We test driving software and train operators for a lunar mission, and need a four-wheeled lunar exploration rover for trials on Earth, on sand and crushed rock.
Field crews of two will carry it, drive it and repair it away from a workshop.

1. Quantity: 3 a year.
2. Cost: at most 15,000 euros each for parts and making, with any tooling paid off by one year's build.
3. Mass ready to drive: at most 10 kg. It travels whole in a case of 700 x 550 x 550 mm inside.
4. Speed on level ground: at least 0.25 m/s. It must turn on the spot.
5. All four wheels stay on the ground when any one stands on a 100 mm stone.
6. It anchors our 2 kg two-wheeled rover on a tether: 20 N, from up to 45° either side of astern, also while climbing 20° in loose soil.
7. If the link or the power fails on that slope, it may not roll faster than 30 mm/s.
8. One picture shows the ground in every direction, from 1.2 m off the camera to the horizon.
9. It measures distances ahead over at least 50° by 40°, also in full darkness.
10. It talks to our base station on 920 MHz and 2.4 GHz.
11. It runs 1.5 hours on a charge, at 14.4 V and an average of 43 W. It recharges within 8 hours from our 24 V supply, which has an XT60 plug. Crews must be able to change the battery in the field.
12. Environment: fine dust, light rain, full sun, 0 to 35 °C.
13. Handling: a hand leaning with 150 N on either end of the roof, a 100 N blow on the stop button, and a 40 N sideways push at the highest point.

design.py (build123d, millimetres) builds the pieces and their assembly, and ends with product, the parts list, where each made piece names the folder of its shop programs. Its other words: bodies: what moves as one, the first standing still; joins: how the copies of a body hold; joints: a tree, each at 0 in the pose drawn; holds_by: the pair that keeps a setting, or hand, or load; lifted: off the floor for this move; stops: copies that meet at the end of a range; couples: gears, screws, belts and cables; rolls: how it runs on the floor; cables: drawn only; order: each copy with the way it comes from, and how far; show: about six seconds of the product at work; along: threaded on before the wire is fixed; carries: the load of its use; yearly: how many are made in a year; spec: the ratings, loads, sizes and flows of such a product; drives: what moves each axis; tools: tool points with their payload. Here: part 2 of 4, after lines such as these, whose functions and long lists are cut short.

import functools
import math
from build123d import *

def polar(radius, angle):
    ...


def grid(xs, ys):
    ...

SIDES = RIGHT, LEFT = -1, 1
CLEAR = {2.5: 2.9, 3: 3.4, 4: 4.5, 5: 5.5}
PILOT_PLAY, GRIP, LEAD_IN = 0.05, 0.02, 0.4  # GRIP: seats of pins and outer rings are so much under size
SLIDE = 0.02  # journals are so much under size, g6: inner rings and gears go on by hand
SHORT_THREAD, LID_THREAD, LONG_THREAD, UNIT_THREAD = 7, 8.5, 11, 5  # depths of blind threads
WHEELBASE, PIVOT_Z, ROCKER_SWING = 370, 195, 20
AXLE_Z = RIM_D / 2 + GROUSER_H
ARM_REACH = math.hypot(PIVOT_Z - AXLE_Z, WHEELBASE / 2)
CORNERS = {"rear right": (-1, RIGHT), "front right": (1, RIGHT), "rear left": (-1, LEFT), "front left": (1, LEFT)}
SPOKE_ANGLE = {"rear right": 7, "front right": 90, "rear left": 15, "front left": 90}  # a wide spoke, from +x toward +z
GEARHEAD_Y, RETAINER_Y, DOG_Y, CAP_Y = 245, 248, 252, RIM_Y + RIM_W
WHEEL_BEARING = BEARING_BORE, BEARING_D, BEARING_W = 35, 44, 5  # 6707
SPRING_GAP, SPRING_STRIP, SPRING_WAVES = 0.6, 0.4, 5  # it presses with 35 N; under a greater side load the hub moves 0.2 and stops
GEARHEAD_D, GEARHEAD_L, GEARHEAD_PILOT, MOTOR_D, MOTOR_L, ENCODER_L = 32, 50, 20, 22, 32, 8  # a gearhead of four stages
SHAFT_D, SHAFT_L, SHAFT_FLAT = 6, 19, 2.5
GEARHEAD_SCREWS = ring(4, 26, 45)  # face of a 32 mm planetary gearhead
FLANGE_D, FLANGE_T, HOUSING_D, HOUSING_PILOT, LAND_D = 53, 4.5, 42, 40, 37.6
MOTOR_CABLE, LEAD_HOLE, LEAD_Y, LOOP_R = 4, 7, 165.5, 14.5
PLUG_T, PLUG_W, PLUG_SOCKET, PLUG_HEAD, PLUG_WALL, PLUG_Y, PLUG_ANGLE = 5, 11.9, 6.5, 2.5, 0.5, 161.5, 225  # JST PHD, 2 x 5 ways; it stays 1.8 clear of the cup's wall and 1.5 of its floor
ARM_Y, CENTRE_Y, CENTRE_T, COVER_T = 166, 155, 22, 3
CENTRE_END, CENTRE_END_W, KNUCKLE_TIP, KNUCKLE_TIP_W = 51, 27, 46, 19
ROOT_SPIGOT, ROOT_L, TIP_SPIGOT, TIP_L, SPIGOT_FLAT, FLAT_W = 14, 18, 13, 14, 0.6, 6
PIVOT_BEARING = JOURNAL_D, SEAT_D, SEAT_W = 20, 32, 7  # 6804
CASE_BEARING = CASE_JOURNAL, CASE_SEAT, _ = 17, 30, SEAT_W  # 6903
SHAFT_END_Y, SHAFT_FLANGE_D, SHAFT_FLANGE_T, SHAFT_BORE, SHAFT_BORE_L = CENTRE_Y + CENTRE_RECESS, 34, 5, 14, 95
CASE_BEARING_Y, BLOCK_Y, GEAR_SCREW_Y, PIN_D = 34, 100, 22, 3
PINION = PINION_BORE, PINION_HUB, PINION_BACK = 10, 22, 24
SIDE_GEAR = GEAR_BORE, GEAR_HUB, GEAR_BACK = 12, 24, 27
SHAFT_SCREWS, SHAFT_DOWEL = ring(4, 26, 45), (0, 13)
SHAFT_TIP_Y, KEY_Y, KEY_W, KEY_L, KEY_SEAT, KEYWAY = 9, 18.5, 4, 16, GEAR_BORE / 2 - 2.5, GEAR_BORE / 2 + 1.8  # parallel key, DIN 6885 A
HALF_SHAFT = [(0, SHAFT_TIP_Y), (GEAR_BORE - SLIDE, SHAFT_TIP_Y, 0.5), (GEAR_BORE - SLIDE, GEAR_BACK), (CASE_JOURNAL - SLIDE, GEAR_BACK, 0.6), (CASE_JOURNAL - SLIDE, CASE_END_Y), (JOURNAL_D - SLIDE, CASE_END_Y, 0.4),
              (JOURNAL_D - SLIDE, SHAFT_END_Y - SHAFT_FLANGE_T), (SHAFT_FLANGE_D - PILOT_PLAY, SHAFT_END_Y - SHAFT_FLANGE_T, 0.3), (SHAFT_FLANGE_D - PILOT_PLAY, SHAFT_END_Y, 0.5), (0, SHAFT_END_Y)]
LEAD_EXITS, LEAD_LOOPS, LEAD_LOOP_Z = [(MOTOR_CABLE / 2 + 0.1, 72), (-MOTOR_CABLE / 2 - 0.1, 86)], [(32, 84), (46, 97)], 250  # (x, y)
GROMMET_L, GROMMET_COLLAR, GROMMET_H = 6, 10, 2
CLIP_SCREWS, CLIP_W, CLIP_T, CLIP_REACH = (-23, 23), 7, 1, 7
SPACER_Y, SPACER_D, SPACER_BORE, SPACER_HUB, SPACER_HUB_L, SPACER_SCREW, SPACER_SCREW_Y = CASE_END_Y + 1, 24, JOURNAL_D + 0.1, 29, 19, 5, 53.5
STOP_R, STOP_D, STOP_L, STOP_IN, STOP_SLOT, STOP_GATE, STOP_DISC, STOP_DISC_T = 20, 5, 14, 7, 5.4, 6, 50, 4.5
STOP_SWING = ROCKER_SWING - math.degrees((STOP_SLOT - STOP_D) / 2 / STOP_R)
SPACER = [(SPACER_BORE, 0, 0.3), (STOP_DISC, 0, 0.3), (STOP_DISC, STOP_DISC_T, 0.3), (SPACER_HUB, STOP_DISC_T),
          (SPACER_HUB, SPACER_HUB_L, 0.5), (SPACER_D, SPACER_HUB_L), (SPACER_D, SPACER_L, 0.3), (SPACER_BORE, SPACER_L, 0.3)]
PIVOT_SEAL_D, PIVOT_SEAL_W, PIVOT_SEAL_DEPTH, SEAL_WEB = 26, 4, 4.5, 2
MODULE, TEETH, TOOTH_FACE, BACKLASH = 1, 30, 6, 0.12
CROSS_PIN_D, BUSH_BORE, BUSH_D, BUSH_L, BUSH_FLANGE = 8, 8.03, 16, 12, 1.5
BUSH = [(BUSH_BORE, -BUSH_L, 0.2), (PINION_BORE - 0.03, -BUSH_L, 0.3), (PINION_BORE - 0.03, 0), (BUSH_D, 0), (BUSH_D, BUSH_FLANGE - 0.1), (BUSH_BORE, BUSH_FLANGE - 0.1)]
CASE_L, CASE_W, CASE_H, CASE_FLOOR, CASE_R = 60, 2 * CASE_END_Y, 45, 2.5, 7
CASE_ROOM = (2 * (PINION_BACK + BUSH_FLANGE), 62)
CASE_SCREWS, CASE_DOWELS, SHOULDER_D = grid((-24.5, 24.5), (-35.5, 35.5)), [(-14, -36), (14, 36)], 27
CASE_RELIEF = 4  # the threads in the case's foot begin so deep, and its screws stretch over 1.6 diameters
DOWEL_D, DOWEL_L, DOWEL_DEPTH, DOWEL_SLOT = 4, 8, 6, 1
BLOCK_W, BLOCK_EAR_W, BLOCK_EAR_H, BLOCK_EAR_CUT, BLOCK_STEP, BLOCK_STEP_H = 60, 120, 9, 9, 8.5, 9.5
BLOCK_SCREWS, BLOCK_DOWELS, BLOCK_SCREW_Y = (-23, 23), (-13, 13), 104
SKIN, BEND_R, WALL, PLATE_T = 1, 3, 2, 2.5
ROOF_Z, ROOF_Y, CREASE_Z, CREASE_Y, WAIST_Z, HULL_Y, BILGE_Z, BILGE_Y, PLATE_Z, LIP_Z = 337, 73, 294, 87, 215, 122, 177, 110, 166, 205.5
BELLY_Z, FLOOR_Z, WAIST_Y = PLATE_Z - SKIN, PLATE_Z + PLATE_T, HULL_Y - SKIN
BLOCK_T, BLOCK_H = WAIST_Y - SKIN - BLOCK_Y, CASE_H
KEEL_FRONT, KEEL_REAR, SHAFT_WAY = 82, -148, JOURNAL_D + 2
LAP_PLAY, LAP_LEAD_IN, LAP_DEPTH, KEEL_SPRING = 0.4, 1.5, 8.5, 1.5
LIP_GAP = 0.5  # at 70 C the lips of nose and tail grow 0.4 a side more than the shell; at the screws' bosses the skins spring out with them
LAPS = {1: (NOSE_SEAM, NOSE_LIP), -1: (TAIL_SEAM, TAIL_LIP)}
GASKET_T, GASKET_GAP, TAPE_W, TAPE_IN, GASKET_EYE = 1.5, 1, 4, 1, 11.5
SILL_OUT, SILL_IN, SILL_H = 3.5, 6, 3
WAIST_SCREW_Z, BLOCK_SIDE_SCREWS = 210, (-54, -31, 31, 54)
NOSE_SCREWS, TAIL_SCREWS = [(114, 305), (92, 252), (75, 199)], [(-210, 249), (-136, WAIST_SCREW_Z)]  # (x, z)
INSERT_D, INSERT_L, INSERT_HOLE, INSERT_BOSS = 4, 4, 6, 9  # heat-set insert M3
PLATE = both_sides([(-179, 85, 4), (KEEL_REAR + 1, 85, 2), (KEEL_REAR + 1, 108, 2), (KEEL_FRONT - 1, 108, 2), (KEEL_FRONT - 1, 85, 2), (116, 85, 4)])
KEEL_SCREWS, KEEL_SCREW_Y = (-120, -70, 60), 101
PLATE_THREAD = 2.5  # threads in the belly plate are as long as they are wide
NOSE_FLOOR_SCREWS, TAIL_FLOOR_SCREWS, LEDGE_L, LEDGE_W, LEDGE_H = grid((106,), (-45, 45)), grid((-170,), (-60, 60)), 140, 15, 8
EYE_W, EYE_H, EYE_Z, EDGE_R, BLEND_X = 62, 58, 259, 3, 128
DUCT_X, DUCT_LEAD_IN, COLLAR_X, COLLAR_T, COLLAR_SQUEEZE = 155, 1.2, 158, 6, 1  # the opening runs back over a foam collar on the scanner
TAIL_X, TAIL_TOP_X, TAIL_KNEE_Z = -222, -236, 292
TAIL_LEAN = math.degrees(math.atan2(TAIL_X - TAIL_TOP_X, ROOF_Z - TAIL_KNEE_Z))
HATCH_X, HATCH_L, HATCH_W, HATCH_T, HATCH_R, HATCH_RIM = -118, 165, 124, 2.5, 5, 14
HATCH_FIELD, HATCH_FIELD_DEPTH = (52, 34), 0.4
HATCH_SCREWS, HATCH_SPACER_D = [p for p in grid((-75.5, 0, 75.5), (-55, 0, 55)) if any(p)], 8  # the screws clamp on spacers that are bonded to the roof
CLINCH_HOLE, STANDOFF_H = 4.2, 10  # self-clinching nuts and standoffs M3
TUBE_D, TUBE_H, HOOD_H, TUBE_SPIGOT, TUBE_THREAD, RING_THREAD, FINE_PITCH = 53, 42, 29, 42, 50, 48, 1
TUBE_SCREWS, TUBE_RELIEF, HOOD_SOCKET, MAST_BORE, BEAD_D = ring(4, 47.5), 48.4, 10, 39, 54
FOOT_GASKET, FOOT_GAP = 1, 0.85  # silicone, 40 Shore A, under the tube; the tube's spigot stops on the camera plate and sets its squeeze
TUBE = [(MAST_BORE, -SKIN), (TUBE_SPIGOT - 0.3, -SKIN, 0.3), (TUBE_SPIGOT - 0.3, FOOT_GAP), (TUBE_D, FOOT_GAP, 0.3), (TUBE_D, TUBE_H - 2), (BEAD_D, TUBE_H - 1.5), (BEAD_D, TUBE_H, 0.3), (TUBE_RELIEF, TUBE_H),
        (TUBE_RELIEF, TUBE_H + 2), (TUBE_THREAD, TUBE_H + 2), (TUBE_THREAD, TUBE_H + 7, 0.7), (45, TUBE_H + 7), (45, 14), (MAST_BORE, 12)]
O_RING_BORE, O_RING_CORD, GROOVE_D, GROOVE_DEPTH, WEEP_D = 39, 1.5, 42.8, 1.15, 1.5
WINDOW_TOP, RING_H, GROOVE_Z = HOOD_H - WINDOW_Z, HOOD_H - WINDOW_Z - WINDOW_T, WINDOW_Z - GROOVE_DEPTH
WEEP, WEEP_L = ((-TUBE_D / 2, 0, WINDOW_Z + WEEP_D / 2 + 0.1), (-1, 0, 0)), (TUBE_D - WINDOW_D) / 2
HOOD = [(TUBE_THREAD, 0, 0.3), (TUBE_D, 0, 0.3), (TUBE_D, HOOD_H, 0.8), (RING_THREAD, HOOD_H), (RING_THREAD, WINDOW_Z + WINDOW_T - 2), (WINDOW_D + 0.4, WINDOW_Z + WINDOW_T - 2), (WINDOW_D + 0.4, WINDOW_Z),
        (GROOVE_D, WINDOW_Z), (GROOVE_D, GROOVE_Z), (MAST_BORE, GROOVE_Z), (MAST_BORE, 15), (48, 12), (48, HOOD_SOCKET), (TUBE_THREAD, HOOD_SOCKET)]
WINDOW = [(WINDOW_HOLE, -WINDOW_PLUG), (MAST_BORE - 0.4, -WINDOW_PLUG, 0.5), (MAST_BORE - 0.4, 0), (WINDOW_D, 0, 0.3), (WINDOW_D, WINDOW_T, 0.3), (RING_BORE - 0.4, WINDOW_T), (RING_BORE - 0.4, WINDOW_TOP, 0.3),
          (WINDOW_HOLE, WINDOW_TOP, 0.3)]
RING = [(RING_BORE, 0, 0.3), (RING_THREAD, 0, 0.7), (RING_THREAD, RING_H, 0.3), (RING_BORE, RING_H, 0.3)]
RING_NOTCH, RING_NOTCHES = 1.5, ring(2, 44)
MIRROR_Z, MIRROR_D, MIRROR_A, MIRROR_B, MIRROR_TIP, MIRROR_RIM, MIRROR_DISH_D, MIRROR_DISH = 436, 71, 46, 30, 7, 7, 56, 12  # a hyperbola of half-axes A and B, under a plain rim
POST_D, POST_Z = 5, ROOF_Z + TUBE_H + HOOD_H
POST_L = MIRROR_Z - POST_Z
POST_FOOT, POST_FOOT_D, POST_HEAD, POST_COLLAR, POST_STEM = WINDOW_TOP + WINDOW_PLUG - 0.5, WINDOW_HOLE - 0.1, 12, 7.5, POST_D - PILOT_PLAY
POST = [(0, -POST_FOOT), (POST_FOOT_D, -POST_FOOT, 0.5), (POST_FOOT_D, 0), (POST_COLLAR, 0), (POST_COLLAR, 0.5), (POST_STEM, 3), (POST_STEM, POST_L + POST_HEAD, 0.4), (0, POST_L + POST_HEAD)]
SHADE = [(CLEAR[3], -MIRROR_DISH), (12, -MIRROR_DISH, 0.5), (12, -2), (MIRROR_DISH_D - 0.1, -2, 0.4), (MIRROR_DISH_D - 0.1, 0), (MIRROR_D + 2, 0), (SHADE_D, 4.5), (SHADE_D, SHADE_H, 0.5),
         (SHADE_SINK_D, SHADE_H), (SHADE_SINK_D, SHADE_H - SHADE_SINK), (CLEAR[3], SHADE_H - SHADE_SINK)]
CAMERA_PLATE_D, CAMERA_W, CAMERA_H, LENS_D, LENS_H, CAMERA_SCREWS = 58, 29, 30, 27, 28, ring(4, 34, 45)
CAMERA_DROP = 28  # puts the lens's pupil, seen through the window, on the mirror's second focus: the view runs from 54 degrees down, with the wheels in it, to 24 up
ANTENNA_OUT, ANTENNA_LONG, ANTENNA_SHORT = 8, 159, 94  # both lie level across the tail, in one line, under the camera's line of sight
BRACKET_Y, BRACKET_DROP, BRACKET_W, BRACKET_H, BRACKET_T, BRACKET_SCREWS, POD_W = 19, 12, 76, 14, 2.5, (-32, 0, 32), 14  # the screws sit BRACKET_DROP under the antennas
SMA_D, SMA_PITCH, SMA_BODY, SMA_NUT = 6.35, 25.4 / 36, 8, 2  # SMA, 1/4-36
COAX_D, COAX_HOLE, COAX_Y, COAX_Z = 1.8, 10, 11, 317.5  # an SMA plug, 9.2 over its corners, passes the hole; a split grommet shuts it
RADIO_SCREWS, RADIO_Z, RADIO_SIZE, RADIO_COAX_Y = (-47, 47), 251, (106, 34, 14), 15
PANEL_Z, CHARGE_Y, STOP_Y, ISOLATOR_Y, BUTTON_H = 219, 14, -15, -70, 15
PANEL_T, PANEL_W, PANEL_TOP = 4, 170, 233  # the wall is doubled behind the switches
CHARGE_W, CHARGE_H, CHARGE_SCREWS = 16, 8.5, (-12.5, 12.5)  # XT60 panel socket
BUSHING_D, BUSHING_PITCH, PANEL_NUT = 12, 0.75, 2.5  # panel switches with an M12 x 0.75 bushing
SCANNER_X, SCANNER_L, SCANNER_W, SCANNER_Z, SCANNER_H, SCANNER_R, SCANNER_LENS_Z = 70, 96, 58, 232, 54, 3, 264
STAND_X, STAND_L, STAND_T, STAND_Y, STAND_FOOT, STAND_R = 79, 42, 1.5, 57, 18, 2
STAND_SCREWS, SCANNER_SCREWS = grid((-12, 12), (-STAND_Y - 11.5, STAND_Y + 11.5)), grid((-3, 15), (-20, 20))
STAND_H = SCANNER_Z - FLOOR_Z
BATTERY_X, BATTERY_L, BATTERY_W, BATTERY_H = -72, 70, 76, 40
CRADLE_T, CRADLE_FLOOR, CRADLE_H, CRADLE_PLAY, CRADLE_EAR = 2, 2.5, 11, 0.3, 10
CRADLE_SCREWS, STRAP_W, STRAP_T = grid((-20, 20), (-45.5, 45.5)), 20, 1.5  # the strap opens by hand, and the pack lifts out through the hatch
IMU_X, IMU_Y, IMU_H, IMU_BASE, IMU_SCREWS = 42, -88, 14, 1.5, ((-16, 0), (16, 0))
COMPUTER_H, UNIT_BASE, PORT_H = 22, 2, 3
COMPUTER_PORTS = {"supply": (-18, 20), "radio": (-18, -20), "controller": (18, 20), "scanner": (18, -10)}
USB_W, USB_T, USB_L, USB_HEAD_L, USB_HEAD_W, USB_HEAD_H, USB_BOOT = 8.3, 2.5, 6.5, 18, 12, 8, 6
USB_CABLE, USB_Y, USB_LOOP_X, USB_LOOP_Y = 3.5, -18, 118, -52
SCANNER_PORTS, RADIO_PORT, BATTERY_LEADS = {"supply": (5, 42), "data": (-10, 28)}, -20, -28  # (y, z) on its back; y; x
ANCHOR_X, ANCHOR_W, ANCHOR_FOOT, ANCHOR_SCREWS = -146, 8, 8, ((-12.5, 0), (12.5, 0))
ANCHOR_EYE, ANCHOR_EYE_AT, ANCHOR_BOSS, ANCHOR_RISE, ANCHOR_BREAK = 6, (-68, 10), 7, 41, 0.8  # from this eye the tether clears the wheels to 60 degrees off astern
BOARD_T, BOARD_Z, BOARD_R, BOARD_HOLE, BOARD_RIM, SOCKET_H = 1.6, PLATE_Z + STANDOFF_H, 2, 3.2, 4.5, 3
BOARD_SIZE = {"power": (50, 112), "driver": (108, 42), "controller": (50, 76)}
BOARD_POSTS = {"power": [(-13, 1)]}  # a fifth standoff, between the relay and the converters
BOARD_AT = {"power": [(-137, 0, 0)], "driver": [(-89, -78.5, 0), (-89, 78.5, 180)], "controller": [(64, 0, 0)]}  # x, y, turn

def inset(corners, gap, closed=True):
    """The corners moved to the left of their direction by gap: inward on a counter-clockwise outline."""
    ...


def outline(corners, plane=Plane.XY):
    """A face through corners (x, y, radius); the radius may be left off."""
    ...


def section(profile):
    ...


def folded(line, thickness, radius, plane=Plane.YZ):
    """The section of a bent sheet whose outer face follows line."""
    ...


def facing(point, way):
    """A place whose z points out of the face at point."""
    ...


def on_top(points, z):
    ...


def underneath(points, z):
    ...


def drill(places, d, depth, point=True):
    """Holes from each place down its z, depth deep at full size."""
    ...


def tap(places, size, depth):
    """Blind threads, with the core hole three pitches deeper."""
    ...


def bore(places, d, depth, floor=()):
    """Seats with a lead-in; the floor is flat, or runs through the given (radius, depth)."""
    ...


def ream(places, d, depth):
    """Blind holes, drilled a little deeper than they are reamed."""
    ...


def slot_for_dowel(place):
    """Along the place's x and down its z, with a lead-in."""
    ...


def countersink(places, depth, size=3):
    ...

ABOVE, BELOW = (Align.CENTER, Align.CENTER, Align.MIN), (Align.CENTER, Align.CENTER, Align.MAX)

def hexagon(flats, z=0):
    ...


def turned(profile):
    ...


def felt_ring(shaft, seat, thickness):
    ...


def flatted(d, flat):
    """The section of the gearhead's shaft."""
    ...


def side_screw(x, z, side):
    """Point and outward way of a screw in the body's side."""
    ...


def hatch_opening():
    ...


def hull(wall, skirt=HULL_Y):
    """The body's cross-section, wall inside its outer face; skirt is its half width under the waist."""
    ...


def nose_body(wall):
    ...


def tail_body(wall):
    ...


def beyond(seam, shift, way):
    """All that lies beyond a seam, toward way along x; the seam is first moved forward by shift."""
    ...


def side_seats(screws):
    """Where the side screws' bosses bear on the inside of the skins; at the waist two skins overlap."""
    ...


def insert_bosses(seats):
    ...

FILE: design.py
def bay(gap):
    """The room inside shell and keels, gap clear of them; it steps in at the shell's lower edge."""
    with BuildPart() as room:
        extrude(hull(SKIN + gap), amount=300, both=True)
        split(bisect_by=Plane.XY.offset(LIP_Z - gap), keep=Keep.BOTTOM)
        extrude(hull(SKIN + gap, WAIST_Y), amount=300, both=True)
    return room.part


def on_plate(inside, z):
    return outline(inset(PLATE, inside), Plane.XY.offset(z))


def plate_rim(outer, inner, z, height):
    """A band that follows the belly plate's edge, from outer to inner inside it."""
    with BuildPart() as rim:
        extrude(on_plate(outer, z), amount=height, dir=(0, 0, 1))
        extrude(on_plate(inner, z), amount=height, dir=(0, 0, 1), mode=Mode.SUBTRACT)
    return rim.part


@functools.cache
def seam_tape(way):
    """A closed ring of foam tape on the nose (way 1) or the tail: over the end of its lip, and along its sill on the belly plate."""
    (seam, lip_l), squeeze = LAPS[way], GASKET_T - GASKET_GAP
    with BuildPart() as room:
        add(bay(GASKET_GAP))
        split(bisect_by=Plane.XY.offset(FLOOR_Z + GASKET_GAP))
    with BuildPart() as tape:
        add(bay(-squeeze))
        add(room.part, mode=Mode.SUBTRACT)
        extrude(on_plate(squeeze, FLOOR_Z - squeeze), amount=10, dir=(0, 0, -1), mode=Mode.SUBTRACT)
        extrude(on_plate(TAPE_IN + TAPE_W, FLOOR_Z + 2), amount=10, dir=(0, 0, -1), mode=Mode.SUBTRACT)
        add(beyond(seam, -way * (lip_l - TAPE_W), way), mode=Mode.SUBTRACT)
        add(plate_rim(TAPE_IN, TAPE_IN + TAPE_W, FLOOR_Z - squeeze, GASKET_T))
        add(beyond(seam, -way * lip_l, way), mode=Mode.INTERSECT)
    return tape.part


def end_cap(body, way, solid):
    """Nose or tail: a skin with a lip under shell and keels, which runs on as a sill over the belly plate's edge, and a ledge for the screws. What lies in solid isn't hollowed."""
    (seam, lip_l), outer, plate_end = LAPS[way], body(0), max(way * c[0] for c in PLATE)
    with BuildPart() as lip:
        add(bay(LIP_GAP))
        extrude(hull(SKIN + LIP_GAP + WALL, WAIST_Y), amount=300, both=True, mode=Mode.SUBTRACT)
        add(beyond(seam, way * 3, way), mode=Mode.SUBTRACT)
        split(bisect_by=Plane.XY.offset(FLOOR_Z))
        add(plate_rim(-SILL_OUT, SILL_IN, FLOOR_Z, SILL_H))
        add(beyond(seam, -way * lip_l, way), mode=Mode.INTERSECT)
        add(outer, mode=Mode.INTERSECT)
    with BuildPart() as room:
        add(body(WALL))
        add(solid, mode=Mode.SUBTRACT)
        extrude(on_plate(-SILL_OUT, FLOOR_Z), amount=10, dir=(0, 0, -1), mode=Mode.SUBTRACT)
        with Locations((way * (plate_end - LEDGE_W + 20), 0, PLATE_Z - 5)):
            Box(40, LEDGE_L, 5 + PLATE_T + LEDGE_H, align=ABOVE, mode=Mode.SUBTRACT)
    with BuildPart() as cap:
        add(outer)
        add(room.part, mode=Mode.SUBTRACT)
        add(beyond(seam, 0, way), mode=Mode.INTERSECT)
        add(lip.part)
        extrude(on_plate(-0.4, FLOOR_Z), amount=10, dir=(0, 0, -1), mode=Mode.SUBTRACT)
        add(seam_tape(way), mode=Mode.SUBTRACT)
    return cap.part


def eye(grown):
    with BuildSketch() as opening:
        RectangleRounded(EYE_W + 2 * grown, EYE_H + 2 * grown, EDGE_R + grown)
    return opening.sketch.face()


def on_eye(x):
    return Plane.YZ.offset(x).location * Pos(0, EYE_Z)


def make_scanner_gasket():
    with BuildPart() as collar:
        with BuildSketch():
            add(eye(COLLAR_SQUEEZE))
            RectangleRounded(SCANNER_W, SCANNER_H, SCANNER_R, mode=Mode.SUBTRACT)
        extrude(amount=COLLAR_T)
    return collar.part


def make_nose():
    with BuildPart() as duct:
        extrude(on_eye(DUCT_X) * eye(WALL + 0.2), amount=50)
    with BuildPart() as nose:
        add(end_cap(nose_body, 1, duct.part))
        insert_bosses(side_seats(NOSE_SCREWS))
        drill(underneath(NOSE_FLOOR_SCREWS, FLOOR_Z), INSERT_D, INSERT_HOLE, point=False)
        extrude(on_eye(DUCT_X) * eye(0), amount=40, mode=Mode.SUBTRACT)
        loft([on_eye(DUCT_X) * eye(DUCT_LEAD_IN), on_eye(DUCT_X + DUCT_LEAD_IN) * eye(0)], mode=Mode.SUBTRACT)
    return nose.part


def on_tail(y, z):
    """A place on the rear face, with z pointing out of it and x to the left."""
    lean = math.radians(TAIL_LEAN) * (z > TAIL_KNEE_Z)
    return Plane(origin=(TAIL_X - (z - TAIL_KNEE_Z) * math.tan(lean), y, z), x_dir=(0, 1, 0), z_dir=(-math.cos(lean), 0, -math.sin(lean))).location


BRACKET_AT = on_tail(BRACKET_Y, COAX_Z)
BRACKET_SEATS = [BRACKET_AT * Pos(x, BRACKET_DROP) for x in BRACKET_SCREWS]
CHARGE_SEATS = [on_tail(CHARGE_Y + y, PANEL_Z) for y in CHARGE_SCREWS]
COAX_SEATS, COAX_DROP = [on_tail(BRACKET_Y + side * COAX_Y, COAX_Z) for side in SIDES], BRACKET_T + SMA_BODY / 2
# On the bracket: z runs along each antenna, from the shelf on which its nut bears, and x into the tail
BRACKET_MASTS = [Plane(origin=(side * (COAX_Y + COAX_DROP), 0, ANTENNA_OUT), x_dir=(0, 0, -1), z_dir=(side, 0, 0)).location for side in SIDES]


def make_tail():
    with BuildPart() as panel:
        with Locations((TAIL_X, 0, PANEL_TOP)):
            Box(PANEL_T, PANEL_W, PANEL_TOP - BELLY_Z, align=(Align.MIN, Align.CENTER, Align.MAX))
    with BuildPart() as tail:
        add(end_cap(tail_body, -1, panel.part))
        insert_bosses(side_seats(TAIL_SCREWS) + BRACKET_SEATS + CHARGE_SEATS)
        drill(underneath(TAIL_FLOOR_SCREWS, FLOOR_Z), INSERT_D, INSERT_HOLE, point=False)
        drill([on_tail(y, RADIO_Z) for y in RADIO_SCREWS], CLEAR[3], WALL, point=False)
        drill([on_tail(y, PANEL_Z) for y in (STOP_Y, ISOLATOR_Y)], BUSHING_D + 0.3, PANEL_T, point=False)
        drill(COAX_SEATS, COAX_HOLE, WALL, point=False)
        with Locations(on_tail(CHARGE_Y, PANEL_Z)):
            Box(CHARGE_W + 0.6, CHARGE_H + 0.6, 10, align=BELOW, mode=Mode.SUBTRACT)
    return tail.part


def make_antenna_bracket():
    """Built with z out of the rear face, x to the left and y down; the sockets go in from the tail's side."""
    with BuildPart() as bracket:
        with BuildSketch():
            with Locations((0, BRACKET_DROP)):
                RectangleRounded(BRACKET_W, BRACKET_H, 3)
        extrude(amount=BRACKET_T)
        Box(2 * (COAX_Y + COAX_DROP), POD_W, ANTENNA_OUT + POD_W / 2, align=ABOVE)
        with Locations([mast * Pos(0, 0, -BRACKET_T) for mast in BRACKET_MASTS]):
            with Locations((-SMA_BODY / 2 - 0.3, 0)):
                Box(15, SMA_BODY + 0.6, SMA_BODY + 0.6, align=(Align.MIN, Align.CENTER, Align.MAX), mode=Mode.SUBTRACT)
            Cylinder(SMA_D / 2 + 0.15, BRACKET_T, align=ABOVE, mode=Mode.SUBTRACT)
            Box(10, SMA_D + 0.3, BRACKET_T, align=(Align.MIN, Align.CENTER, Align.MIN), mode=Mode.SUBTRACT)
        drill(on_top([(x, BRACKET_DROP) for x in BRACKET_SCREWS], BRACKET_T), CLEAR[3], BRACKET_T, point=False)
    return bracket.part


def hatch_field():
    with BuildSketch() as field:
        RectangleRounded(*HATCH_FIELD, 4.5)
    return field.sketch.face()


def make_hatch():
    with BuildPart() as hatch:
        with BuildSketch():
            RectangleRounded(HATCH_L, HATCH_W, HATCH_R)
        extrude(amount=HATCH_T)
        extrude(Pos(0, 0, HATCH_T) * hatch_field(), amount=-HATCH_FIELD_DEPTH, mode=Mode.SUBTRACT)
        countersink(on_top(HATCH_SCREWS, HATCH_T), HATCH_T)
    return hatch.part


# Camera mast

def mirror_height(r):
    return MIRROR_A * (math.hypot(1, r / MIRROR_B) - math.hypot(1, MIRROR_TIP / 2 / MIRROR_B))


MIRROR_H = round(mirror_height(MIRROR_D / 2) + MIRROR_RIM)
MIRROR_CURVE = [(r, mirror_height(r)) for r in (MIRROR_TIP / 2 + (MIRROR_D - MIRROR_TIP) / 2 * k / 8 for k in range(9))]


def make_mirror():
    with BuildPart() as mirror_body:
        with BuildSketch(Plane.XZ):
            with BuildLine():
                Spline(*MIRROR_CURVE)
                Polyline(MIRROR_CURVE[-1], (MIRROR_D / 2, MIRROR_H), (0, MIRROR_H), (0, 0), MIRROR_CURVE[0])
            make_face()
        revolve(axis=Axis.Z)
        drill([Pos(0, 0, MIRROR_H)], MIRROR_DISH_D, MIRROR_DISH, point=False)
        drill([Pos(0, 0, MIRROR_H)], CLEAR[3], MIRROR_H, point=False)
        bore([Rot(180, 0, 0)], POST_D, POST_HEAD)
    return mirror_body.part


def make_mirror_cap():
    return turned(SHADE)


def make_mirror_post():
    with BuildPart() as post:
        revolve(section(POST), Axis.Z)
        tap([Pos(0, 0, POST_L + POST_HEAD)], 3, SHORT_THREAD)
    return post.part


def make_camera_tube():
    with BuildPart() as tube:
        revolve(section(TUBE), Axis.Z)
        tap(underneath(TUBE_SCREWS, FOOT_GAP), 2.5, LID_THREAD)
    return tube.part


def make_tube_gasket():
    with BuildPart() as gasket:
        with BuildSketch():
            Circle(BEAD_D / 2)
            Circle(TUBE_SPIGOT / 2, mode=Mode.SUBTRACT)
        extrude(amount=FOOT_GASKET)
        drill(on_top(TUBE_SCREWS, FOOT_GASKET), CLEAR[2.5], FOOT_GASKET)
    return gasket.part


def make_lens_hood():
    with BuildPart() as hood:
        revolve(section(HOOD), Axis.Z)
        drill([facing(*WEEP)], WEEP_D, WEEP_L)
    return hood.part


def make_window():
    return turned(WINDOW)


def make_window_ring():
    with BuildPart() as window_ring:
        revolve(section(RING), Axis.Z)
        drill(on_top(RING_NOTCHES, RING_H), RING_NOTCH, 2)
    return window_ring.part


def make_camera_plate():
    with BuildPart() as plate:
        Cylinder(CAMERA_PLATE_D / 2, PLATE_T, align=ABOVE)
        drill([Pos(0, 0, PLATE_T)], LENS_D + 0.5, PLATE_T, point=False)
        drill(on_top(CAMERA_SCREWS + TUBE_SCREWS, PLATE_T), CLEAR[2.5], PLATE_T)
    return plate.part


def make_hatch_gasket():
    with BuildPart() as gasket:
        with BuildSketch():
            RectangleRounded(HATCH_L, HATCH_W, HATCH_R)
            add(hatch_opening(), mode=Mode.SUBTRACT)
        extrude(amount=GASKET_T)
        drill(on_top(HATCH_SCREWS, GASKET_T), HATCH_SPACER_D, GASKET_T)
    return gasket.part


# Pivots and differential

def across(z, radius, x=0):
    """A place on top of a shaft that lies along z."""
    return facing((x, radius, z), (0, 1, 0))


def key_seat():
    with BuildSketch(Plane(origin=(0, KEY_SEAT, KEY_Y), x_dir=(0, 0, 1), z_dir=(0, 1, 0))) as seat:
        SlotOverall(KEY_L, KEY_W)
    return seat.sketch.face()


def make_half_shaft():
    """Built with z from the differential's centre."""
    with BuildPart() as shaft:
        revolve(section(HALF_SHAFT), Axis.Z)
        drill([Pos(0, 0, SHAFT_END_Y)], SHAFT_BORE, SHAFT_BORE_L)
        drill(on_top(SHAFT_SCREWS, SHAFT_END_Y), 3, SHAFT_FLANGE_T, point=False)
        drill(on_top([SHAFT_DOWEL], SHAFT_END_Y), PIN_D - GRIP, SHAFT_FLANGE_T, point=False)
        drill([across(SPACER_SCREW_Y, JOURNAL_D / 2)], SPACER_SCREW, JOURNAL_D)
        extrude(key_seat(), amount=KEY_W, mode=Mode.SUBTRACT)
        drill([across(y, JOURNAL_D / 2, x) for x, y in LEAD_EXITS], LEAD_HOLE, JOURNAL_D / 2, point=False)
    return shaft.part


STOP_ARC = [polar(STOP_R, k * STOP_SWING - 90) for k in (-1, 0, 1)]


def stop_slot():
    """The arc that runs over the stop pin; the pin meets its ends at the rocker's full swing."""
    with BuildSketch() as slot:
        SlotArc(Edge.make_three_point_arc(*STOP_ARC), STOP_SLOT)
    return slot.sketch.face()


def make_shaft_spacer():
    """A gate in the rim lets the slot down over the pin."""
    with BuildPart() as spacer:
        revolve(section(SPACER), Axis.Z)
        extrude(stop_slot(), amount=SPACER_HUB_L, dir=(0, 0, 1), mode=Mode.SUBTRACT)
        with Locations((0, -STOP_R)):
            Box(STOP_GATE, STOP_R, SPACER_HUB_L, align=(Align.CENTER, Align.MAX, Align.MIN), mode=Mode.SUBTRACT)
        countersink([across(SPACER_SCREW_Y - SPACER_Y, SPACER_HUB / 2)], SPACER_HUB / 2, SPACER_SCREW)
        drill([across(y - SPACER_Y, SPACER_D / 2, x) for x, y in LEAD_EXITS], LEAD_HOLE, SPACER_D / 2, point=False)
    return spacer.part


def make_pivot_seal():
    return felt_ring(JOURNAL_D, PIVOT_SEAL_D, PIVOT_SEAL_W)


def make_pinion_bush():
    return turned(BUSH)


AXIS_H = PIVOT_Z - FLOOR_Z  # of the pivots, over the belly plate
BLOCK_TOP = BLOCK_H - AXIS_H


def block_outline():
    half = [(BLOCK_W / 2, -AXIS_H), (BLOCK_W / 2, BLOCK_TOP - BLOCK_EAR_H, 7), (BLOCK_EAR_W / 2, BLOCK_TOP - BLOCK_EAR_H, 2), (BLOCK_EAR_W / 2, BLOCK_TOP)]
    return outline(half + [(-x, *rest) for x, *rest in half[::-1]])


def under_block(xs):
    return [((x, -AXIS_H, BLOCK_SCREW_Y - BLOCK_Y), (0, -1, 0)) for x in xs]


BLOCK_TAPS = [(x, WAIST_SCREW_Z - PIVOT_Z) for x in BLOCK_SIDE_SCREWS]
CLIP_TAPS = [((x, BLOCK_TOP, BLOCK_SCREW_Y - BLOCK_Y), (0, 1, 0)) for x in CLIP_SCREWS]
BLOCK_SLOT = Location((BLOCK_DOWELS[1], -AXIS_H, BLOCK_SCREW_Y - BLOCK_Y), (90, 0, 0))

def make_pivot_block():
    with BuildPart() as block:
        extrude(block_outline(), amount=BLOCK_T)
        with Locations((0, -AXIS_H, BLOCK_T)):
            Box(BLOCK_EAR_W, BLOCK_STEP_H, BLOCK_STEP, align=(Align.CENTER, Align.MIN, Align.MAX), mode=Mode.SUBTRACT)
        with Locations([(side * (BLOCK_W + BLOCK_EAR_W) / 4, 0, 0) for side in SIDES]):
            Box((BLOCK_EAR_W - BLOCK_W) / 2, 2 * BLOCK_H, BLOCK_EAR_CUT, align=ABOVE, mode=Mode.SUBTRACT)
        with Locations((0, BLOCK_TOP, BLOCK_T)):
            Box(BLOCK_EAR_W, LAP_DEPTH, LAP_PLAY, align=(Align.CENTER, Align.MAX, Align.MAX), mode=Mode.SUBTRACT)
        chamfer(block.edges().filter_by(Axis.X).group_by(Axis.Y)[-1].sort_by(Axis.Z)[-1], LAP_LEAD_IN)
        bore([Rot(180, 0, 0)], SEAT_D - GRIP, SEAT_W)
        drill([Rot(180, 0, 0)], SHOULDER_D, BLOCK_T - PIVOT_SEAL_DEPTH - SEAL_WEB, point=False)
        drill([Pos(0, 0, BLOCK_T)], SHAFT_WAY, BLOCK_T, point=False)
        bore([Pos(0, 0, BLOCK_T)], PIVOT_SEAL_D, PIVOT_SEAL_DEPTH)
        tap(on_top(BLOCK_TAPS, BLOCK_T) + [facing(*p) for p in CLIP_TAPS], 3, SHORT_THREAD)
        tap([facing(*p) for p in under_block(BLOCK_SCREWS)], 4, LONG_THREAD)
        ream([facing(*p) for p in under_block(BLOCK_DOWELS[:1])], DOWEL_D + GRIP, DOWEL_DEPTH)
        slot_for_dowel(BLOCK_SLOT)
    return block.part


def case_room():
    with BuildSketch() as room:
        RectangleRounded(*CASE_ROOM, CASE_R)
    return room.sketch.face()


def case_outline():
    with BuildSketch() as case:
        RectangleRounded(CASE_L, CASE_W, 3)
    return case.sketch.face()


CASE_SLOT = Plane(origin=CASE_DOWELS[1], x_dir=Vector(CASE_DOWELS[1]) - Vector(CASE_DOWELS[0]), z_dir=(0, 0, -1)).location


def make_gear_case():
    ends = [facing((0, side * CASE_W / 2, AXIS_H), (0, side, 0)) for side in SIDES]
    with BuildPart() as case:
        extrude(case_outline(), amount=CASE_H)
        extrude(Pos(0, 0, CASE_FLOOR) * case_room(), amount=CASE_H, mode=Mode.SUBTRACT)
        bore(ends, CASE_SEAT - GRIP, SEAT_W)
        drill(ends, SHOULDER_D, CASE_W / 4, point=False)
        ream([facing((0, side * CASE_W / 2, AXIS_H - STOP_R), (0, side, 0)) for side in SIDES], STOP_D - GRIP, STOP_IN)
        bore([facing((CASE_L / 2, 0, AXIS_H), (1, 0, 0))], CROSS_PIN_D - GRIP, CASE_L)
        tap(on_top(CASE_SCREWS, CASE_H), 3, LID_THREAD)
        drill(underneath(CASE_SCREWS, 0), CLEAR[4], CASE_RELIEF, point=False)
        tap(underneath(CASE_SCREWS, CASE_RELIEF), 4, LONG_THREAD)
        ream(underneath(CASE_DOWELS[:1], 0), DOWEL_D + GRIP, DOWEL_DEPTH)
        slot_for_dowel(CASE_SLOT)
    return case.part


def make_case_lid():
    with BuildPart() as lid:
        extrude(case_outline(), amount=SKIN)
        drill(on_top(CASE_SCREWS, SKIN), CLEAR[3], SKIN)
    return lid.part


# Belly plate and what stands on it

def shifted(points, x, y=0):
    return [(x + u, y + v) for u, v in points]


def board_holes(name):
    length, width = (size / 2 - BOARD_RIM for size in BOARD_SIZE[name])
    return grid((-length, length), (-width, width)) + BOARD_POSTS.get(name, [])


STANDOFFS = [p for name, places in BOARD_AT.items() for x, y, _ in places for p in shifted(board_holes(name), x, y)]
BLOCK_FEET, KEEL_FEET = grid(BLOCK_SCREWS, (-BLOCK_SCREW_Y, BLOCK_SCREW_Y)), grid(KEEL_SCREWS, (-KEEL_SCREW_Y, KEEL_SCREW_Y))
PLATE_DOWELS = CASE_DOWELS + grid(BLOCK_DOWELS, (-BLOCK_SCREW_Y, BLOCK_SCREW_Y))
PLATE_TAPS = KEEL_FEET + shifted(STAND_SCREWS, STAND_X) + shifted(CRADLE_SCREWS, BATTERY_X) + shifted(IMU_SCREWS, IMU_X, IMU_Y)
ANCHOR_NUTS = shifted(ANCHOR_SCREWS, ANCHOR_X)
PLATE_HOLES = {CLEAR[4]: CASE_SCREWS + BLOCK_FEET, CLEAR[3]: NOSE_FLOOR_SCREWS + TAIL_FLOOR_SCREWS}


def make_belly_plate():
    with BuildPart() as plate:
        extrude(outline(PLATE), amount=PLATE_T)
        for d, points in {**PLATE_HOLES, CLINCH_HOLE: STANDOFFS + ANCHOR_NUTS, DOWEL_D - GRIP: PLATE_DOWELS, PLATE_THREAD: PLATE_TAPS}.items():
            drill(on_top(points, PLATE_T), d, PLATE_T)
    return plate.part


STAND_SIDE = [(STAND_Y + STAND_FOOT, STAND_T), (STAND_Y, STAND_T), (STAND_Y, STAND_H)]
STAND_LINE = STAND_SIDE + [(-y, z) for y, z in STAND_SIDE[::-1]]


def make_scanner_stand():
    with BuildPart() as stand:
        extrude(folded(STAND_LINE, STAND_T, STAND_R), amount=STAND_L / 2, both=True)
        drill(on_top(STAND_SCREWS, STAND_T), CLEAR[PLATE_THREAD], STAND_T)
        drill(on_top(SCANNER_SCREWS, STAND_H), CLEAR[3], STAND_T)
    return stand.part


def make_battery_cradle():
    """The strap runs through a gap in its floor, under both side walls."""
    length, width = BATTERY_L + 2 * CRADLE_PLAY, BATTERY_W + 2 * CRADLE_PLAY
    with BuildPart() as cradle:
        with BuildSketch():
            RectangleRounded(length + 2 * CRADLE_T, width + 2 * CRADLE_T, 5)
        extrude(amount=CRADLE_H)
        with BuildSketch():
            with Locations(CRADLE_SCREWS):
                RectangleRounded(CRADLE_EAR, CRADLE_EAR + 4, 3)
        extrude(amount=CRADLE_FLOOR)
        with BuildSketch(Plane.XY.offset(CRADLE_FLOOR)):
            RectangleRounded(length, width, 3)
        extrude(amount=CRADLE_H, mode=Mode.SUBTRACT)
        Box(STRAP_W + 1, 2 * width, CRADLE_FLOOR, align=ABOVE, mode=Mode.SUBTRACT)
        drill(on_top(CRADLE_SCREWS, CRADLE_FLOOR), CLEAR[PLATE_THREAD] + 0.2, CRADLE_FLOOR)
    return cradle.part


def anchor_outline():
    """A foot under the belly plate, and an arm that rises behind the tail's floor to the eye."""
    eye_at, along, aside = Vector(ANCHOR_EYE_AT), Vector(polar(1, 180 - ANCHOR_RISE)), Vector(polar(ANCHOR_BOSS, 90 - ANCHOR_RISE))
    upper, lower = (eye_at + along * ANCHOR_BOSS + aside * k for k in (1, -1))
    neck, heel = (corner + along * ((y - corner.Y) / along.Y) for corner, y in ((upper, -2), (lower, -ANCHOR_FOOT)))
    return outline([(18, 0), (-26, 0), (-32, -2, 4), (neck.X, neck.Y, 4), (upper.X, upper.Y, 6), (lower.X, lower.Y, 6), (heel.X, heel.Y, 10), (18, -ANCHOR_FOOT, 2)])


def make_tether_anchor():
    """Built lying on its side; its foot is the face at y = 0."""
    with BuildPart() as anchor:
        extrude(anchor_outline(), amount=ANCHOR_W, dir=(0, 0, 1))
        drill([Pos(*ANCHOR_EYE_AT, ANCHOR_W)], ANCHOR_EYE, ANCHOR_W)
        chamfer(anchor.edges().filter_by(GeomType.CIRCLE).filter_by(lambda e: e.is_closed), ANCHOR_BREAK)
        drill([facing((x, 0, ANCHOR_W / 2), (0, 1, 0)) for x, _ in ANCHOR_SCREWS], CLEAR[3], ANCHOR_FOOT, point=False)
    return anchor.part


def board(name):
    with BuildPart() as laminate:
        with BuildSketch():
            RectangleRounded(*BOARD_SIZE[name], BOARD_R)
        extrude(amount=BOARD_T)
        drill(on_top(board_holes(name), BOARD_T), BOARD_HOLE, BOARD_T)
    return laminate.part


def make_power_board():
    return board("power")


def make_driver_board():
    return board("driver")


def make_controller_board():
    return board("controller")


# Bought units

def ports(places):
    """Keyed sockets that stand on a unit's case."""
    with Locations(places):
        Box(7, 12, PORT_H, align=ABOVE)
        with Locations((3.5, 0)):
            Box(2, 3, PORT_H, align=ABOVE)


CAMERA_USB, COMPUTER_USB, IMU_PORT = Pos(0, 0, -CAMERA_H) * Rot(0, 0, -90) * Rot(180, 0, 0), Pos(0, USB_Y, COMPUTER_H) * Rot(0, 0, -90), Pos(0, 0, IMU_H)
USB_LEAD = facing((USB_HEAD_L - USB_HEAD_H / 2 + USB_BOOT, 0, USB_HEAD_H / 2), (1, 0, 0))
SCANNER_BACK = {name: facing((0, y, z), (-1, 0, 0)) for name, (y, z) in SCANNER_PORTS.items()}
RADIO_DATA, RADIO_COAX = facing((RADIO_PORT, 0, -RADIO_SIZE[2]), (0, 0, -1)), [facing((side * RADIO_COAX_Y, -RADIO_SIZE[1] / 2, -RADIO_SIZE[2] / 2), (0, -1, 0)) for side in SIDES]


MOTOR_PORT = Rot(0, 0, PLUG_ANGLE) * Location((LOOP_R, 0, PLUG_Y - GEARHEAD_Y), (90, 0, 0))


def plug_nose():
    """What goes into the encoder's socket; a bevelled corner keys it."""
    with BuildSketch() as nose:
        Rectangle(PLUG_T - 2 * PLUG_WALL, PLUG_W - 2 * PLUG_WALL)
        chamfer(nose.vertices().sort_by_distance((PLUG_T, PLUG_W, 0))[0], 1)
    return nose.sketch.face()


def make_gearmotor_case():
    """Gearhead, motor and encoder behind the mounting face, with the socket for its lead on the encoder's side."""
    motor, encoder = -GEARHEAD_L - MOTOR_L, -GEARHEAD_L - MOTOR_L - ENCODER_L
    with BuildPart() as case:
        revolve(section([(0, encoder), (MOTOR_D - 1, encoder, 0.5), (MOTOR_D - 1, motor), (MOTOR_D, motor), (MOTOR_D, -GEARHEAD_L), (GEARHEAD_D, -GEARHEAD_L, 2), (GEARHEAD_D, 0, 0.5),
                         (GEARHEAD_PILOT - 0.03, 0), (GEARHEAD_PILOT - 0.03, 2, 0.3), (SHAFT_D + 0.05, 2), (SHAFT_D + 0.05, -10), (0, -10)]), Axis.Z)
        drill(on_top(GEARHEAD_SCREWS, 0), 3, UNIT_THREAD, point=False)
        with Locations(MOTOR_PORT):
            Box(PLUG_T, PLUG_W, PLUG_SOCKET, align=BELOW)
            with Locations((0, -PLUG_W / 2)):
                Box(LOOP_R / 2, ENCODER_L - 1, PLUG_SOCKET, align=(Align.MAX, Align.MIN, Align.MAX))
        extrude(MOTOR_PORT * plug_nose(), amount=1 - PLUG_SOCKET, mode=Mode.SUBTRACT)
    return case.part


def make_motor_plug():
    with BuildPart() as plug:
        Box(PLUG_T, PLUG_W, PLUG_HEAD, align=ABOVE)
        extrude(plug_nose(), amount=1 - PLUG_SOCKET)
    return plug.part


def usb_tongue():
    with BuildSketch() as tongue:
        SlotOverall(USB_W, USB_T, rotation=90)
    return tongue.sketch.face()


def make_usb_plug():
    """A right-angle plug, whose lead leaves along x."""
    with BuildPart() as plug:
        with Locations((-USB_HEAD_H / 2, 0)):
            Box(USB_HEAD_L, USB_HEAD_W, USB_HEAD_H, align=(Align.MIN, Align.CENTER, Align.MIN))
        fillet(plug.edges().filter_by(Axis.Z), 2)
        with Locations(USB_LEAD):
            Cylinder(USB_CABLE / 2 + 1, USB_BOOT, align=BELOW)
        extrude(usb_tongue(), amount=-USB_L)
    return plug.part


def make_gearmotor_shaft():
    with BuildPart() as shaft:
        with Locations((0, 0, -9.9)):
            Cylinder((SHAFT_D - 0.03) / 2, 9.9 + DOG_Y - GEARHEAD_Y, align=ABOVE)
        extrude(flatted(SHAFT_D - 0.03, SHAFT_FLAT - 0.02), amount=SHAFT_L)
    return shaft.part


def inner_ring(bore, outside, width):
    shoulder = bore + 0.32 * (outside - bore)
    return turned([(bore, 0, 0.3), (shoulder, 0), (shoulder, width), (bore, width, 0.3)])


def outer_ring(bore, outside, width):
    """With the balls and shields."""
    shield = bore + 0.32 * (outside - bore) + 0.1
    return turned([(shield, 0), (outside, 0, 0.3), (outside, width, 0.3), (shield, width)])


def make_coax_grommet():
    """Pushed in from inside the tail, flush with its outer face."""
    return turned([(COAX_D + 0.4, 0), (COAX_HOLE + 0.3, 0), (COAX_HOLE + 0.3, -WALL), (COAX_HOLE + 3, -WALL), (COAX_HOLE + 3, -WALL - 1), (COAX_D + 1.2, -WALL - 1)])


def make_lead_grommet():
    """Pushed into the knuckle from its cup once the lead has passed; its mouth is flared for the lead's bend."""
    length = KNUCKLE_TIP - TIP_L - HOUSING_PILOT / 2 - 0.5
    return turned([(LEAD_HOLE - 1, 0), (LEAD_HOLE + 0.2, 0), (LEAD_HOLE + 0.2, length, 0.4), (MOTOR_CABLE + 0.3, length), (MOTOR_CABLE + 0.3, 4)])


def make_shaft_grommet():
    """Lines the hole in spacer and shaft, and is squeezed onto the lead by it; both mouths are flared."""
    return turned([(LEAD_HOLE - 1, -GROMMET_L), (LEAD_HOLE + 0.2, -GROMMET_L, 0.3), (LEAD_HOLE + 0.2, 0), (GROMMET_COLLAR, 0), (GROMMET_COLLAR, GROMMET_H, 0.5), (LEAD_HOLE - 1, GROMMET_H),
                   (MOTOR_CABLE, 0), (MOTOR_CABLE, -2)])


CLIP_EYE = Pos(0, CLIP_REACH, MOTOR_CABLE / 2 + CLIP_T)


def make_lead_clip():
    """A P-clip, shut: its two tabs lie on each other round the origin."""
    with BuildPart() as clip:
        with Locations((0, CLIP_REACH)):
            Box(CLIP_W, CLIP_REACH + CLIP_W / 2, 2 * CLIP_T, align=(Align.CENTER, Align.MAX, Align.MIN))
        with Locations(CLIP_EYE * Rot(0, 90, 0)):
            Cylinder(MOTOR_CABLE / 2 + CLIP_T, CLIP_W)
            Cylinder(MOTOR_CABLE / 2, CLIP_W, mode=Mode.SUBTRACT)
        drill([Pos(0, 0, 2 * CLIP_T)], CLEAR[3], 2 * CLIP_T)
    return clip.part


def make_window_seal():
    with BuildPart() as seal:
        Torus((O_RING_BORE + O_RING_CORD) / 2, O_RING_CORD / 2)
    return seal.part


def make_wave_spring():
    """Drawn a little higher than the gap that it presses in; its waves run straight across it"""
    radius, rise = (BEARING_BORE + LAND_D + 0.5) / 4, (SPRING_GAP + 0.2 - SPRING_STRIP) / 2
    step = radius / SPRING_WAVES
    with BuildPart() as spring:
        with BuildSketch(Plane.XZ.offset(-25)):
            with BuildLine():
                Spline(*[(k * step, SPRING_GAP / 2 + rise * math.sin(math.pi * k / 2)) for k in range(-SPRING_WAVES - 2, SPRING_WAVES + 3)])
            trace(line_width=SPRING_STRIP)
        extrude(amount=50)
        revolve(section([(BEARING_BORE + 0.3, -1), (LAND_D + 0.2, -1), (LAND_D + 0.2, 3), (BEARING_BORE + 0.3, 3)]), Axis.Z, mode=Mode.INTERSECT)
    return spring.part


def mitre_gear(hole, hub, back):
    """Straight bevel teeth at 45 degrees, with the cone's apex at the origin."""
    pitch = MODULE * TEETH / 2
    cone, pressure = pitch * math.sqrt(2), math.radians(20)
    toe = 1 - TOOTH_FACE / cone

    def flank(height, side, size):
        rho = cone + height
        slope = math.acos(min(cone * math.cos(pressure) / rho, 1))
        angle = (math.pi * MODULE - BACKLASH) / 4 / cone + math.tan(pressure) - pressure - math.tan(slope) + slope
        up = (rho * math.cos(angle) - cone) / math.sqrt(2)
        return Vector(pitch + up, side * rho * math.sin(angle), pitch - up) * size

    def tooth_end(size):
        left, right = ([flank(h * MODULE, side, size) for h in (-1.5, 0, 1)] for side in SIDES)
        return Wire([Edge.make_three_point_arc(*left), Edge.make_line(left[2], right[2]), Edge.make_three_point_arc(*right[::-1]), Edge.make_line(right[0], left[0])])

    root = 1.25 * MODULE / math.sqrt(2)
    heel_d, heel_z = 2 * (pitch - root), pitch + root
    with BuildPart() as gear:
        revolve(section([(hole, heel_z * (toe - 0.01)), (heel_d * (toe - 0.01), heel_z * (toe - 0.01)), (heel_d * 1.01, heel_z * 1.01), (heel_d - 3, heel_z + 1.7),
                         (hub, heel_z + 1.7), (hub, back, 0.5), (hole, back, 0.4)]), Axis.Z)
        with PolarLocations(0, TEETH):
            add(Solid.make_loft([tooth_end(toe), tooth_end(1)], ruled=True))
    return gear.part


def make_pinion():
    return mitre_gear(*PINION)


def make_side_gear():
    with BuildPart() as gear:
        add(mitre_gear(*SIDE_GEAR))
        Box(KEY_W + SLIDE, KEYWAY, GEAR_BACK, align=(Align.CENTER, Align.MIN, Align.MIN), mode=Mode.SUBTRACT)
        drill([across(GEAR_SCREW_Y, GEAR_HUB / 2)], 3, GEAR_HUB / 2, point=False)
    return gear.part


def make_gear_key():
    with BuildPart() as key:
        extrude(key_seat(), amount=KEY_W)
    return key.part


def make_battery_strap():
    """Round the pack and the cradle's side walls, from the pack's underside; its ends lap on top."""
    wall = BATTERY_W / 2 + CRADLE_PLAY + CRADLE_T
    half = [(wall, 0), (wall, CRADLE_H - CRADLE_FLOOR), (BATTERY_W / 2 + 0.1, BATTERY_H, 4)]
    loop = half + [(-y, *rest) for y, *rest in half[::-1]]
    with BuildPart() as strap:
        extrude(outline(inset(loop, -STRAP_T), Plane.YZ), amount=STRAP_W / 2, both=True)
        extrude(outline(loop, Plane.YZ), amount=STRAP_W / 2, both=True, mode=Mode.SUBTRACT)
        with Locations((0, 0, BATTERY_H + STRAP_T)):
            Box(STRAP_W, BATTERY_W - 16, STRAP_T, align=ABOVE)
    return strap.part


def make_battery():
    with BuildPart() as pack:
        Box(BATTERY_L, BATTERY_W, BATTERY_H, align=ABOVE)
        fillet(pack.edges(), 4)
    return pack.part


def make_camera():
    """The body hangs under z = 0, and the lens stands on it."""
    with BuildPart() as camera:
        Box(CAMERA_W, CAMERA_W, CAMERA_H, align=BELOW)
        revolve(section([(0, 0), (LENS_D, 0), (LENS_D, 8), (LENS_D + 0.4, 8), (LENS_D + 0.4, 16), (LENS_D, 16), (LENS_D, LENS_H, 0.5), (22, LENS_H), (18, LENS_H - 2), (0, LENS_H - 1)]), Axis.Z)
        drill(on_top(CAMERA_SCREWS, 0), 2.5, UNIT_THREAD, point=False)
        extrude(CAMERA_USB * usb_tongue(), amount=-USB_L, mode=Mode.SUBTRACT)
    return camera.part


SCANNER_TAPS = shifted(SCANNER_SCREWS, STAND_X - SCANNER_X)
SCANNER_LENS = facing((SCANNER_L, 0, SCANNER_LENS_Z - SCANNER_Z), (1, 0, 0))


def make_scanner():
    with BuildPart() as scanner:
        Box(SCANNER_L, SCANNER_W, SCANNER_H, align=(Align.MIN, Align.CENTER, Align.MIN))
        fillet(scanner.edges().filter_by(Axis.X), SCANNER_R)
        with Locations(SCANNER_LENS):
            Cylinder(16, 3, align=ABOVE)
        drill([SCANNER_LENS * Pos(0, 0, 3)], 27, 3, point=False)
        drill(underneath(SCANNER_TAPS, 0), 3, UNIT_THREAD, point=False)
        ports(list(SCANNER_BACK.values()))
    return scanner.part


def make_scanner_lens():
    with BuildPart() as lens:
        with BuildSketch(Plane.XZ):
            with BuildLine():
                Polyline((0, 6), (0, 0), (13.5, 0), (13.5, 3))
                RadiusArc((13.5, 3), (0, 6), -32)
            make_face()
        revolve(axis=Axis.Z)
    return lens.part


def make_computer():
    with BuildPart() as computer:
        extrude(case_outline(), amount=UNIT_BASE)
        Box(CASE_L - 4, CASE_W - 22, COMPUTER_H, align=ABOVE)
        drill(on_top(CASE_SCREWS, UNIT_BASE), CLEAR[3], UNIT_BASE)
        ports(on_top(COMPUTER_PORTS.values(), COMPUTER_H))
        extrude(COMPUTER_USB * usb_tongue(), amount=-USB_L, mode=Mode.SUBTRACT)
    return computer.part


def make_inertial_unit():
    with BuildPart() as unit:
        Box(40, 22, IMU_BASE, align=ABOVE)
        Box(22, 22, IMU_H, align=ABOVE)
        drill(on_top(IMU_SCREWS, IMU_BASE), CLEAR[PLATE_THREAD], IMU_BASE)
        ports([IMU_PORT])
    return unit.part


def make_radio():
    with BuildPart() as radio:
        Box(*RADIO_SIZE, align=BELOW)
        fillet(radio.edges().filter_by(Axis.Z), 3)
        drill(on_top([(y, 0) for y in RADIO_SCREWS], 0), 3, UNIT_THREAD + 1, point=False)
        ports([RADIO_DATA])
        with Locations(RADIO_COAX):
            Cylinder(SMA_D / 2, PORT_H, align=ABOVE)
    return radio.part


def antenna(length):
    return turned([(0, 9), (SMA_D, 9), (SMA_D, SMA_NUT), (9.5, SMA_NUT, 0.5), (9.5, 24), (9, 26), (8, length / 2), (6.5, length, 1.5), (0, length)])


def make_antenna_socket():
    """Right-angle bulkhead socket; z = 0 is the far side of its shelf."""
    with BuildPart() as socket:
        with Locations((0, 0, -BRACKET_T)):
            Box(SMA_BODY, SMA_BODY, SMA_BODY, align=BELOW)
            Cylinder(SMA_D / 2, BRACKET_T + 8, align=ABOVE)
    return socket.part


def make_charge_socket():
    with BuildPart() as socket:
        with BuildSketch():
            RectangleRounded(34, 14, 4)
        extrude(amount=UNIT_BASE)
        with Locations((0, 0, 6)):
            Box(CHARGE_W, CHARGE_H, 18, align=BELOW)
            Box(CHARGE_W - 2, CHARGE_H - 2, 7, align=BELOW, mode=Mode.SUBTRACT)
        with Locations((-3.6, 0, -1), (3.6, 0, -1)):
            Cylinder(1.75, 6, align=ABOVE)
        drill(on_top([(y, 0) for y in CHARGE_SCREWS], UNIT_BASE), CLEAR[3], UNIT_BASE)
    return socket.part


def make_stop_button():
    return turned([(0, -22), (10.5, -22), (10.5, -10), (BUSHING_D, -10), (BUSHING_D, 0), (15, 0), (15, 2), (9, 2), (9, BUTTON_H - 5), (17, BUTTON_H - 5), (17, BUTTON_H, 2), (0, BUTTON_H)])


def make_isolator():
    with BuildPart() as switch:
        with Locations((0, 0, -PANEL_T)):
            Box(24, 14, 17, align=BELOW)
        revolve(section([(0, -PANEL_T), (BUSHING_D, -PANEL_T), (BUSHING_D, 5, 0.5), (3.5, 5), (4.5, 13, 1), (0, 13)]), Axis.Z)
    return switch.part


# Fasteners

def nut(d, flats, height):
    with BuildPart() as body:
        extrude(hexagon(flats), amount=height)
        drill([Pos(0, 0, height)], d, height)
    return body.part


def sleeve(bore, outside, z0, z1):
    return turned([(bore, z0), (outside, z0), (outside, z1), (bore, z1)])


def dowel(d, length):
    return turned([(0, 0), (d, 0, d / 10), (d, length, d / 10), (0, length)])


@functools.cache
def screw(name):
    standard, d, length = SCREWS[name][:3]
    cap = 1.5 * d + 1 - 0.25 * (d == 2.5)
    head, top, key = {"ISO4762": ([(d, 0), (cap, 0), (cap, d, d / 12)], d, d - 0.5 - 0.5 * (d > 3)),
                      "ISO7380": ([(d, 0), (1.9 * d, 0), (1.9 * d, d / 12), (1.72 * d, 0.24 * d), (1.35 * d, 0.42 * d), (0.85 * d, 0.55 * d)], 0.55 * d, d / 2 + 0.5 - 0.25 * (d == 2.5)),
                      "ISO10642": ([(d, -0.62 * d), (2.24 * d, 0)], 0, d / 2 + 0.5),
                      "ISO4026": ([(d, 0)], 0, d / 2)}[standard]
    with BuildPart() as body:
        revolve(section([(0, -length), (d, -length, 0.12 * d), *head, (0, top)]), Axis.Z)
        extrude(hexagon(key, top), amount=-0.45 * d, mode=Mode.SUBTRACT)
    return body.part


# Places

def at_axle(name, x_dir):
    end, side = CORNERS[name]
    return Plane(origin=(end * WHEELBASE / 2, 0, AXLE_Z), x_dir=x_dir, z_dir=(0, side, 0)).location


# z runs outward along each axis; x toward the pivot on a drive, along a wide spoke on a wheel
DRIVES = [at_axle(name, (-end * WHEELBASE / 2, 0, PIVOT_Z - AXLE_Z)) for name, (end, _) in CORNERS.items()]
WHEELS = [at_axle(name, (polar(1, a)[0], 0, polar(1, a)[1])) for name, a in SPOKE_ANGLE.items()]
PIVOTS = [Plane(origin=(0, 0, PIVOT_Z), x_dir=(-side, 0, 0), z_dir=(0, side, 0)).location for side in SIDES]
PINIONS = [Plane(origin=(0, 0, PIVOT_Z), x_dir=(0, 1, 0), z_dir=(end, 0, 0)).location * Rot(0, 0, 180 / TEETH) for end in (-1, 1)]
ARMS = [place * Pos(ARM_REACH - CENTRE_END, 0, ARM_Y) * Rot(0, -90, 0) for place in DRIVES]
LEAD_SEATS = [place * facing((HOUSING_PILOT / 2, 0, LEAD_Y), (1, 0, 0)) for place in DRIVES]
BOARDS = {name: [Pos(x, y, BOARD_Z) * Rot(0, 0, turn) for x, y, turn in places] for name, places in BOARD_AT.items()}
MASTS = [BRACKET_AT * mast for mast in BRACKET_MASTS]
CAMERA_Z, HOOD_Z, LID_Z, HATCH_Z, CRADLE_TOP = ROOF_Z - SKIN - PLATE_T, ROOF_Z + TUBE_H, FLOOR_Z + CASE_H, ROOF_Z + GASKET_GAP, FLOOR_Z + CRADLE_FLOOR
USB_PLUGS = [Pos(0, 0, CAMERA_Z - CAMERA_DROP) * CAMERA_USB, Pos(0, 0, LID_Z + SKIN) * COMPUTER_USB]
CLIPS = [Pos(x, side * BLOCK_SCREW_Y, FLOOR_Z + BLOCK_H) * Rot(0, 0, 180 * (side * x < 0)) for side in SIDES for x in CLIP_SCREWS]  # the rear one points inward
CLINCH_NUTS = underneath(shifted(HATCH_SCREWS, HATCH_X), ROOF_Z - SKIN) + on_top(ANCHOR_NUTS, FLOOR_Z)
NOSE_INSERTS = side_seats(NOSE_SCREWS) + underneath(NOSE_FLOOR_SCREWS, FLOOR_Z)
TAIL_INSERTS = side_seats(TAIL_SCREWS) + underneath(TAIL_FLOOR_SCREWS, FLOOR_Z) + BRACKET_SEATS + CHARGE_SEATS


def each(frames, places):
    return [frame * place for frame in frames for place in places]


def out(frames, *ys):
    return each(frames, [Pos(0, 0, y) for y in ys])


def in_sides(screws):
    return [facing(*side_screw(x, z, side)) for x, z in screws for side in SIDES]


BLACK, BRIGHT = "blackened steel", "stainless steel"
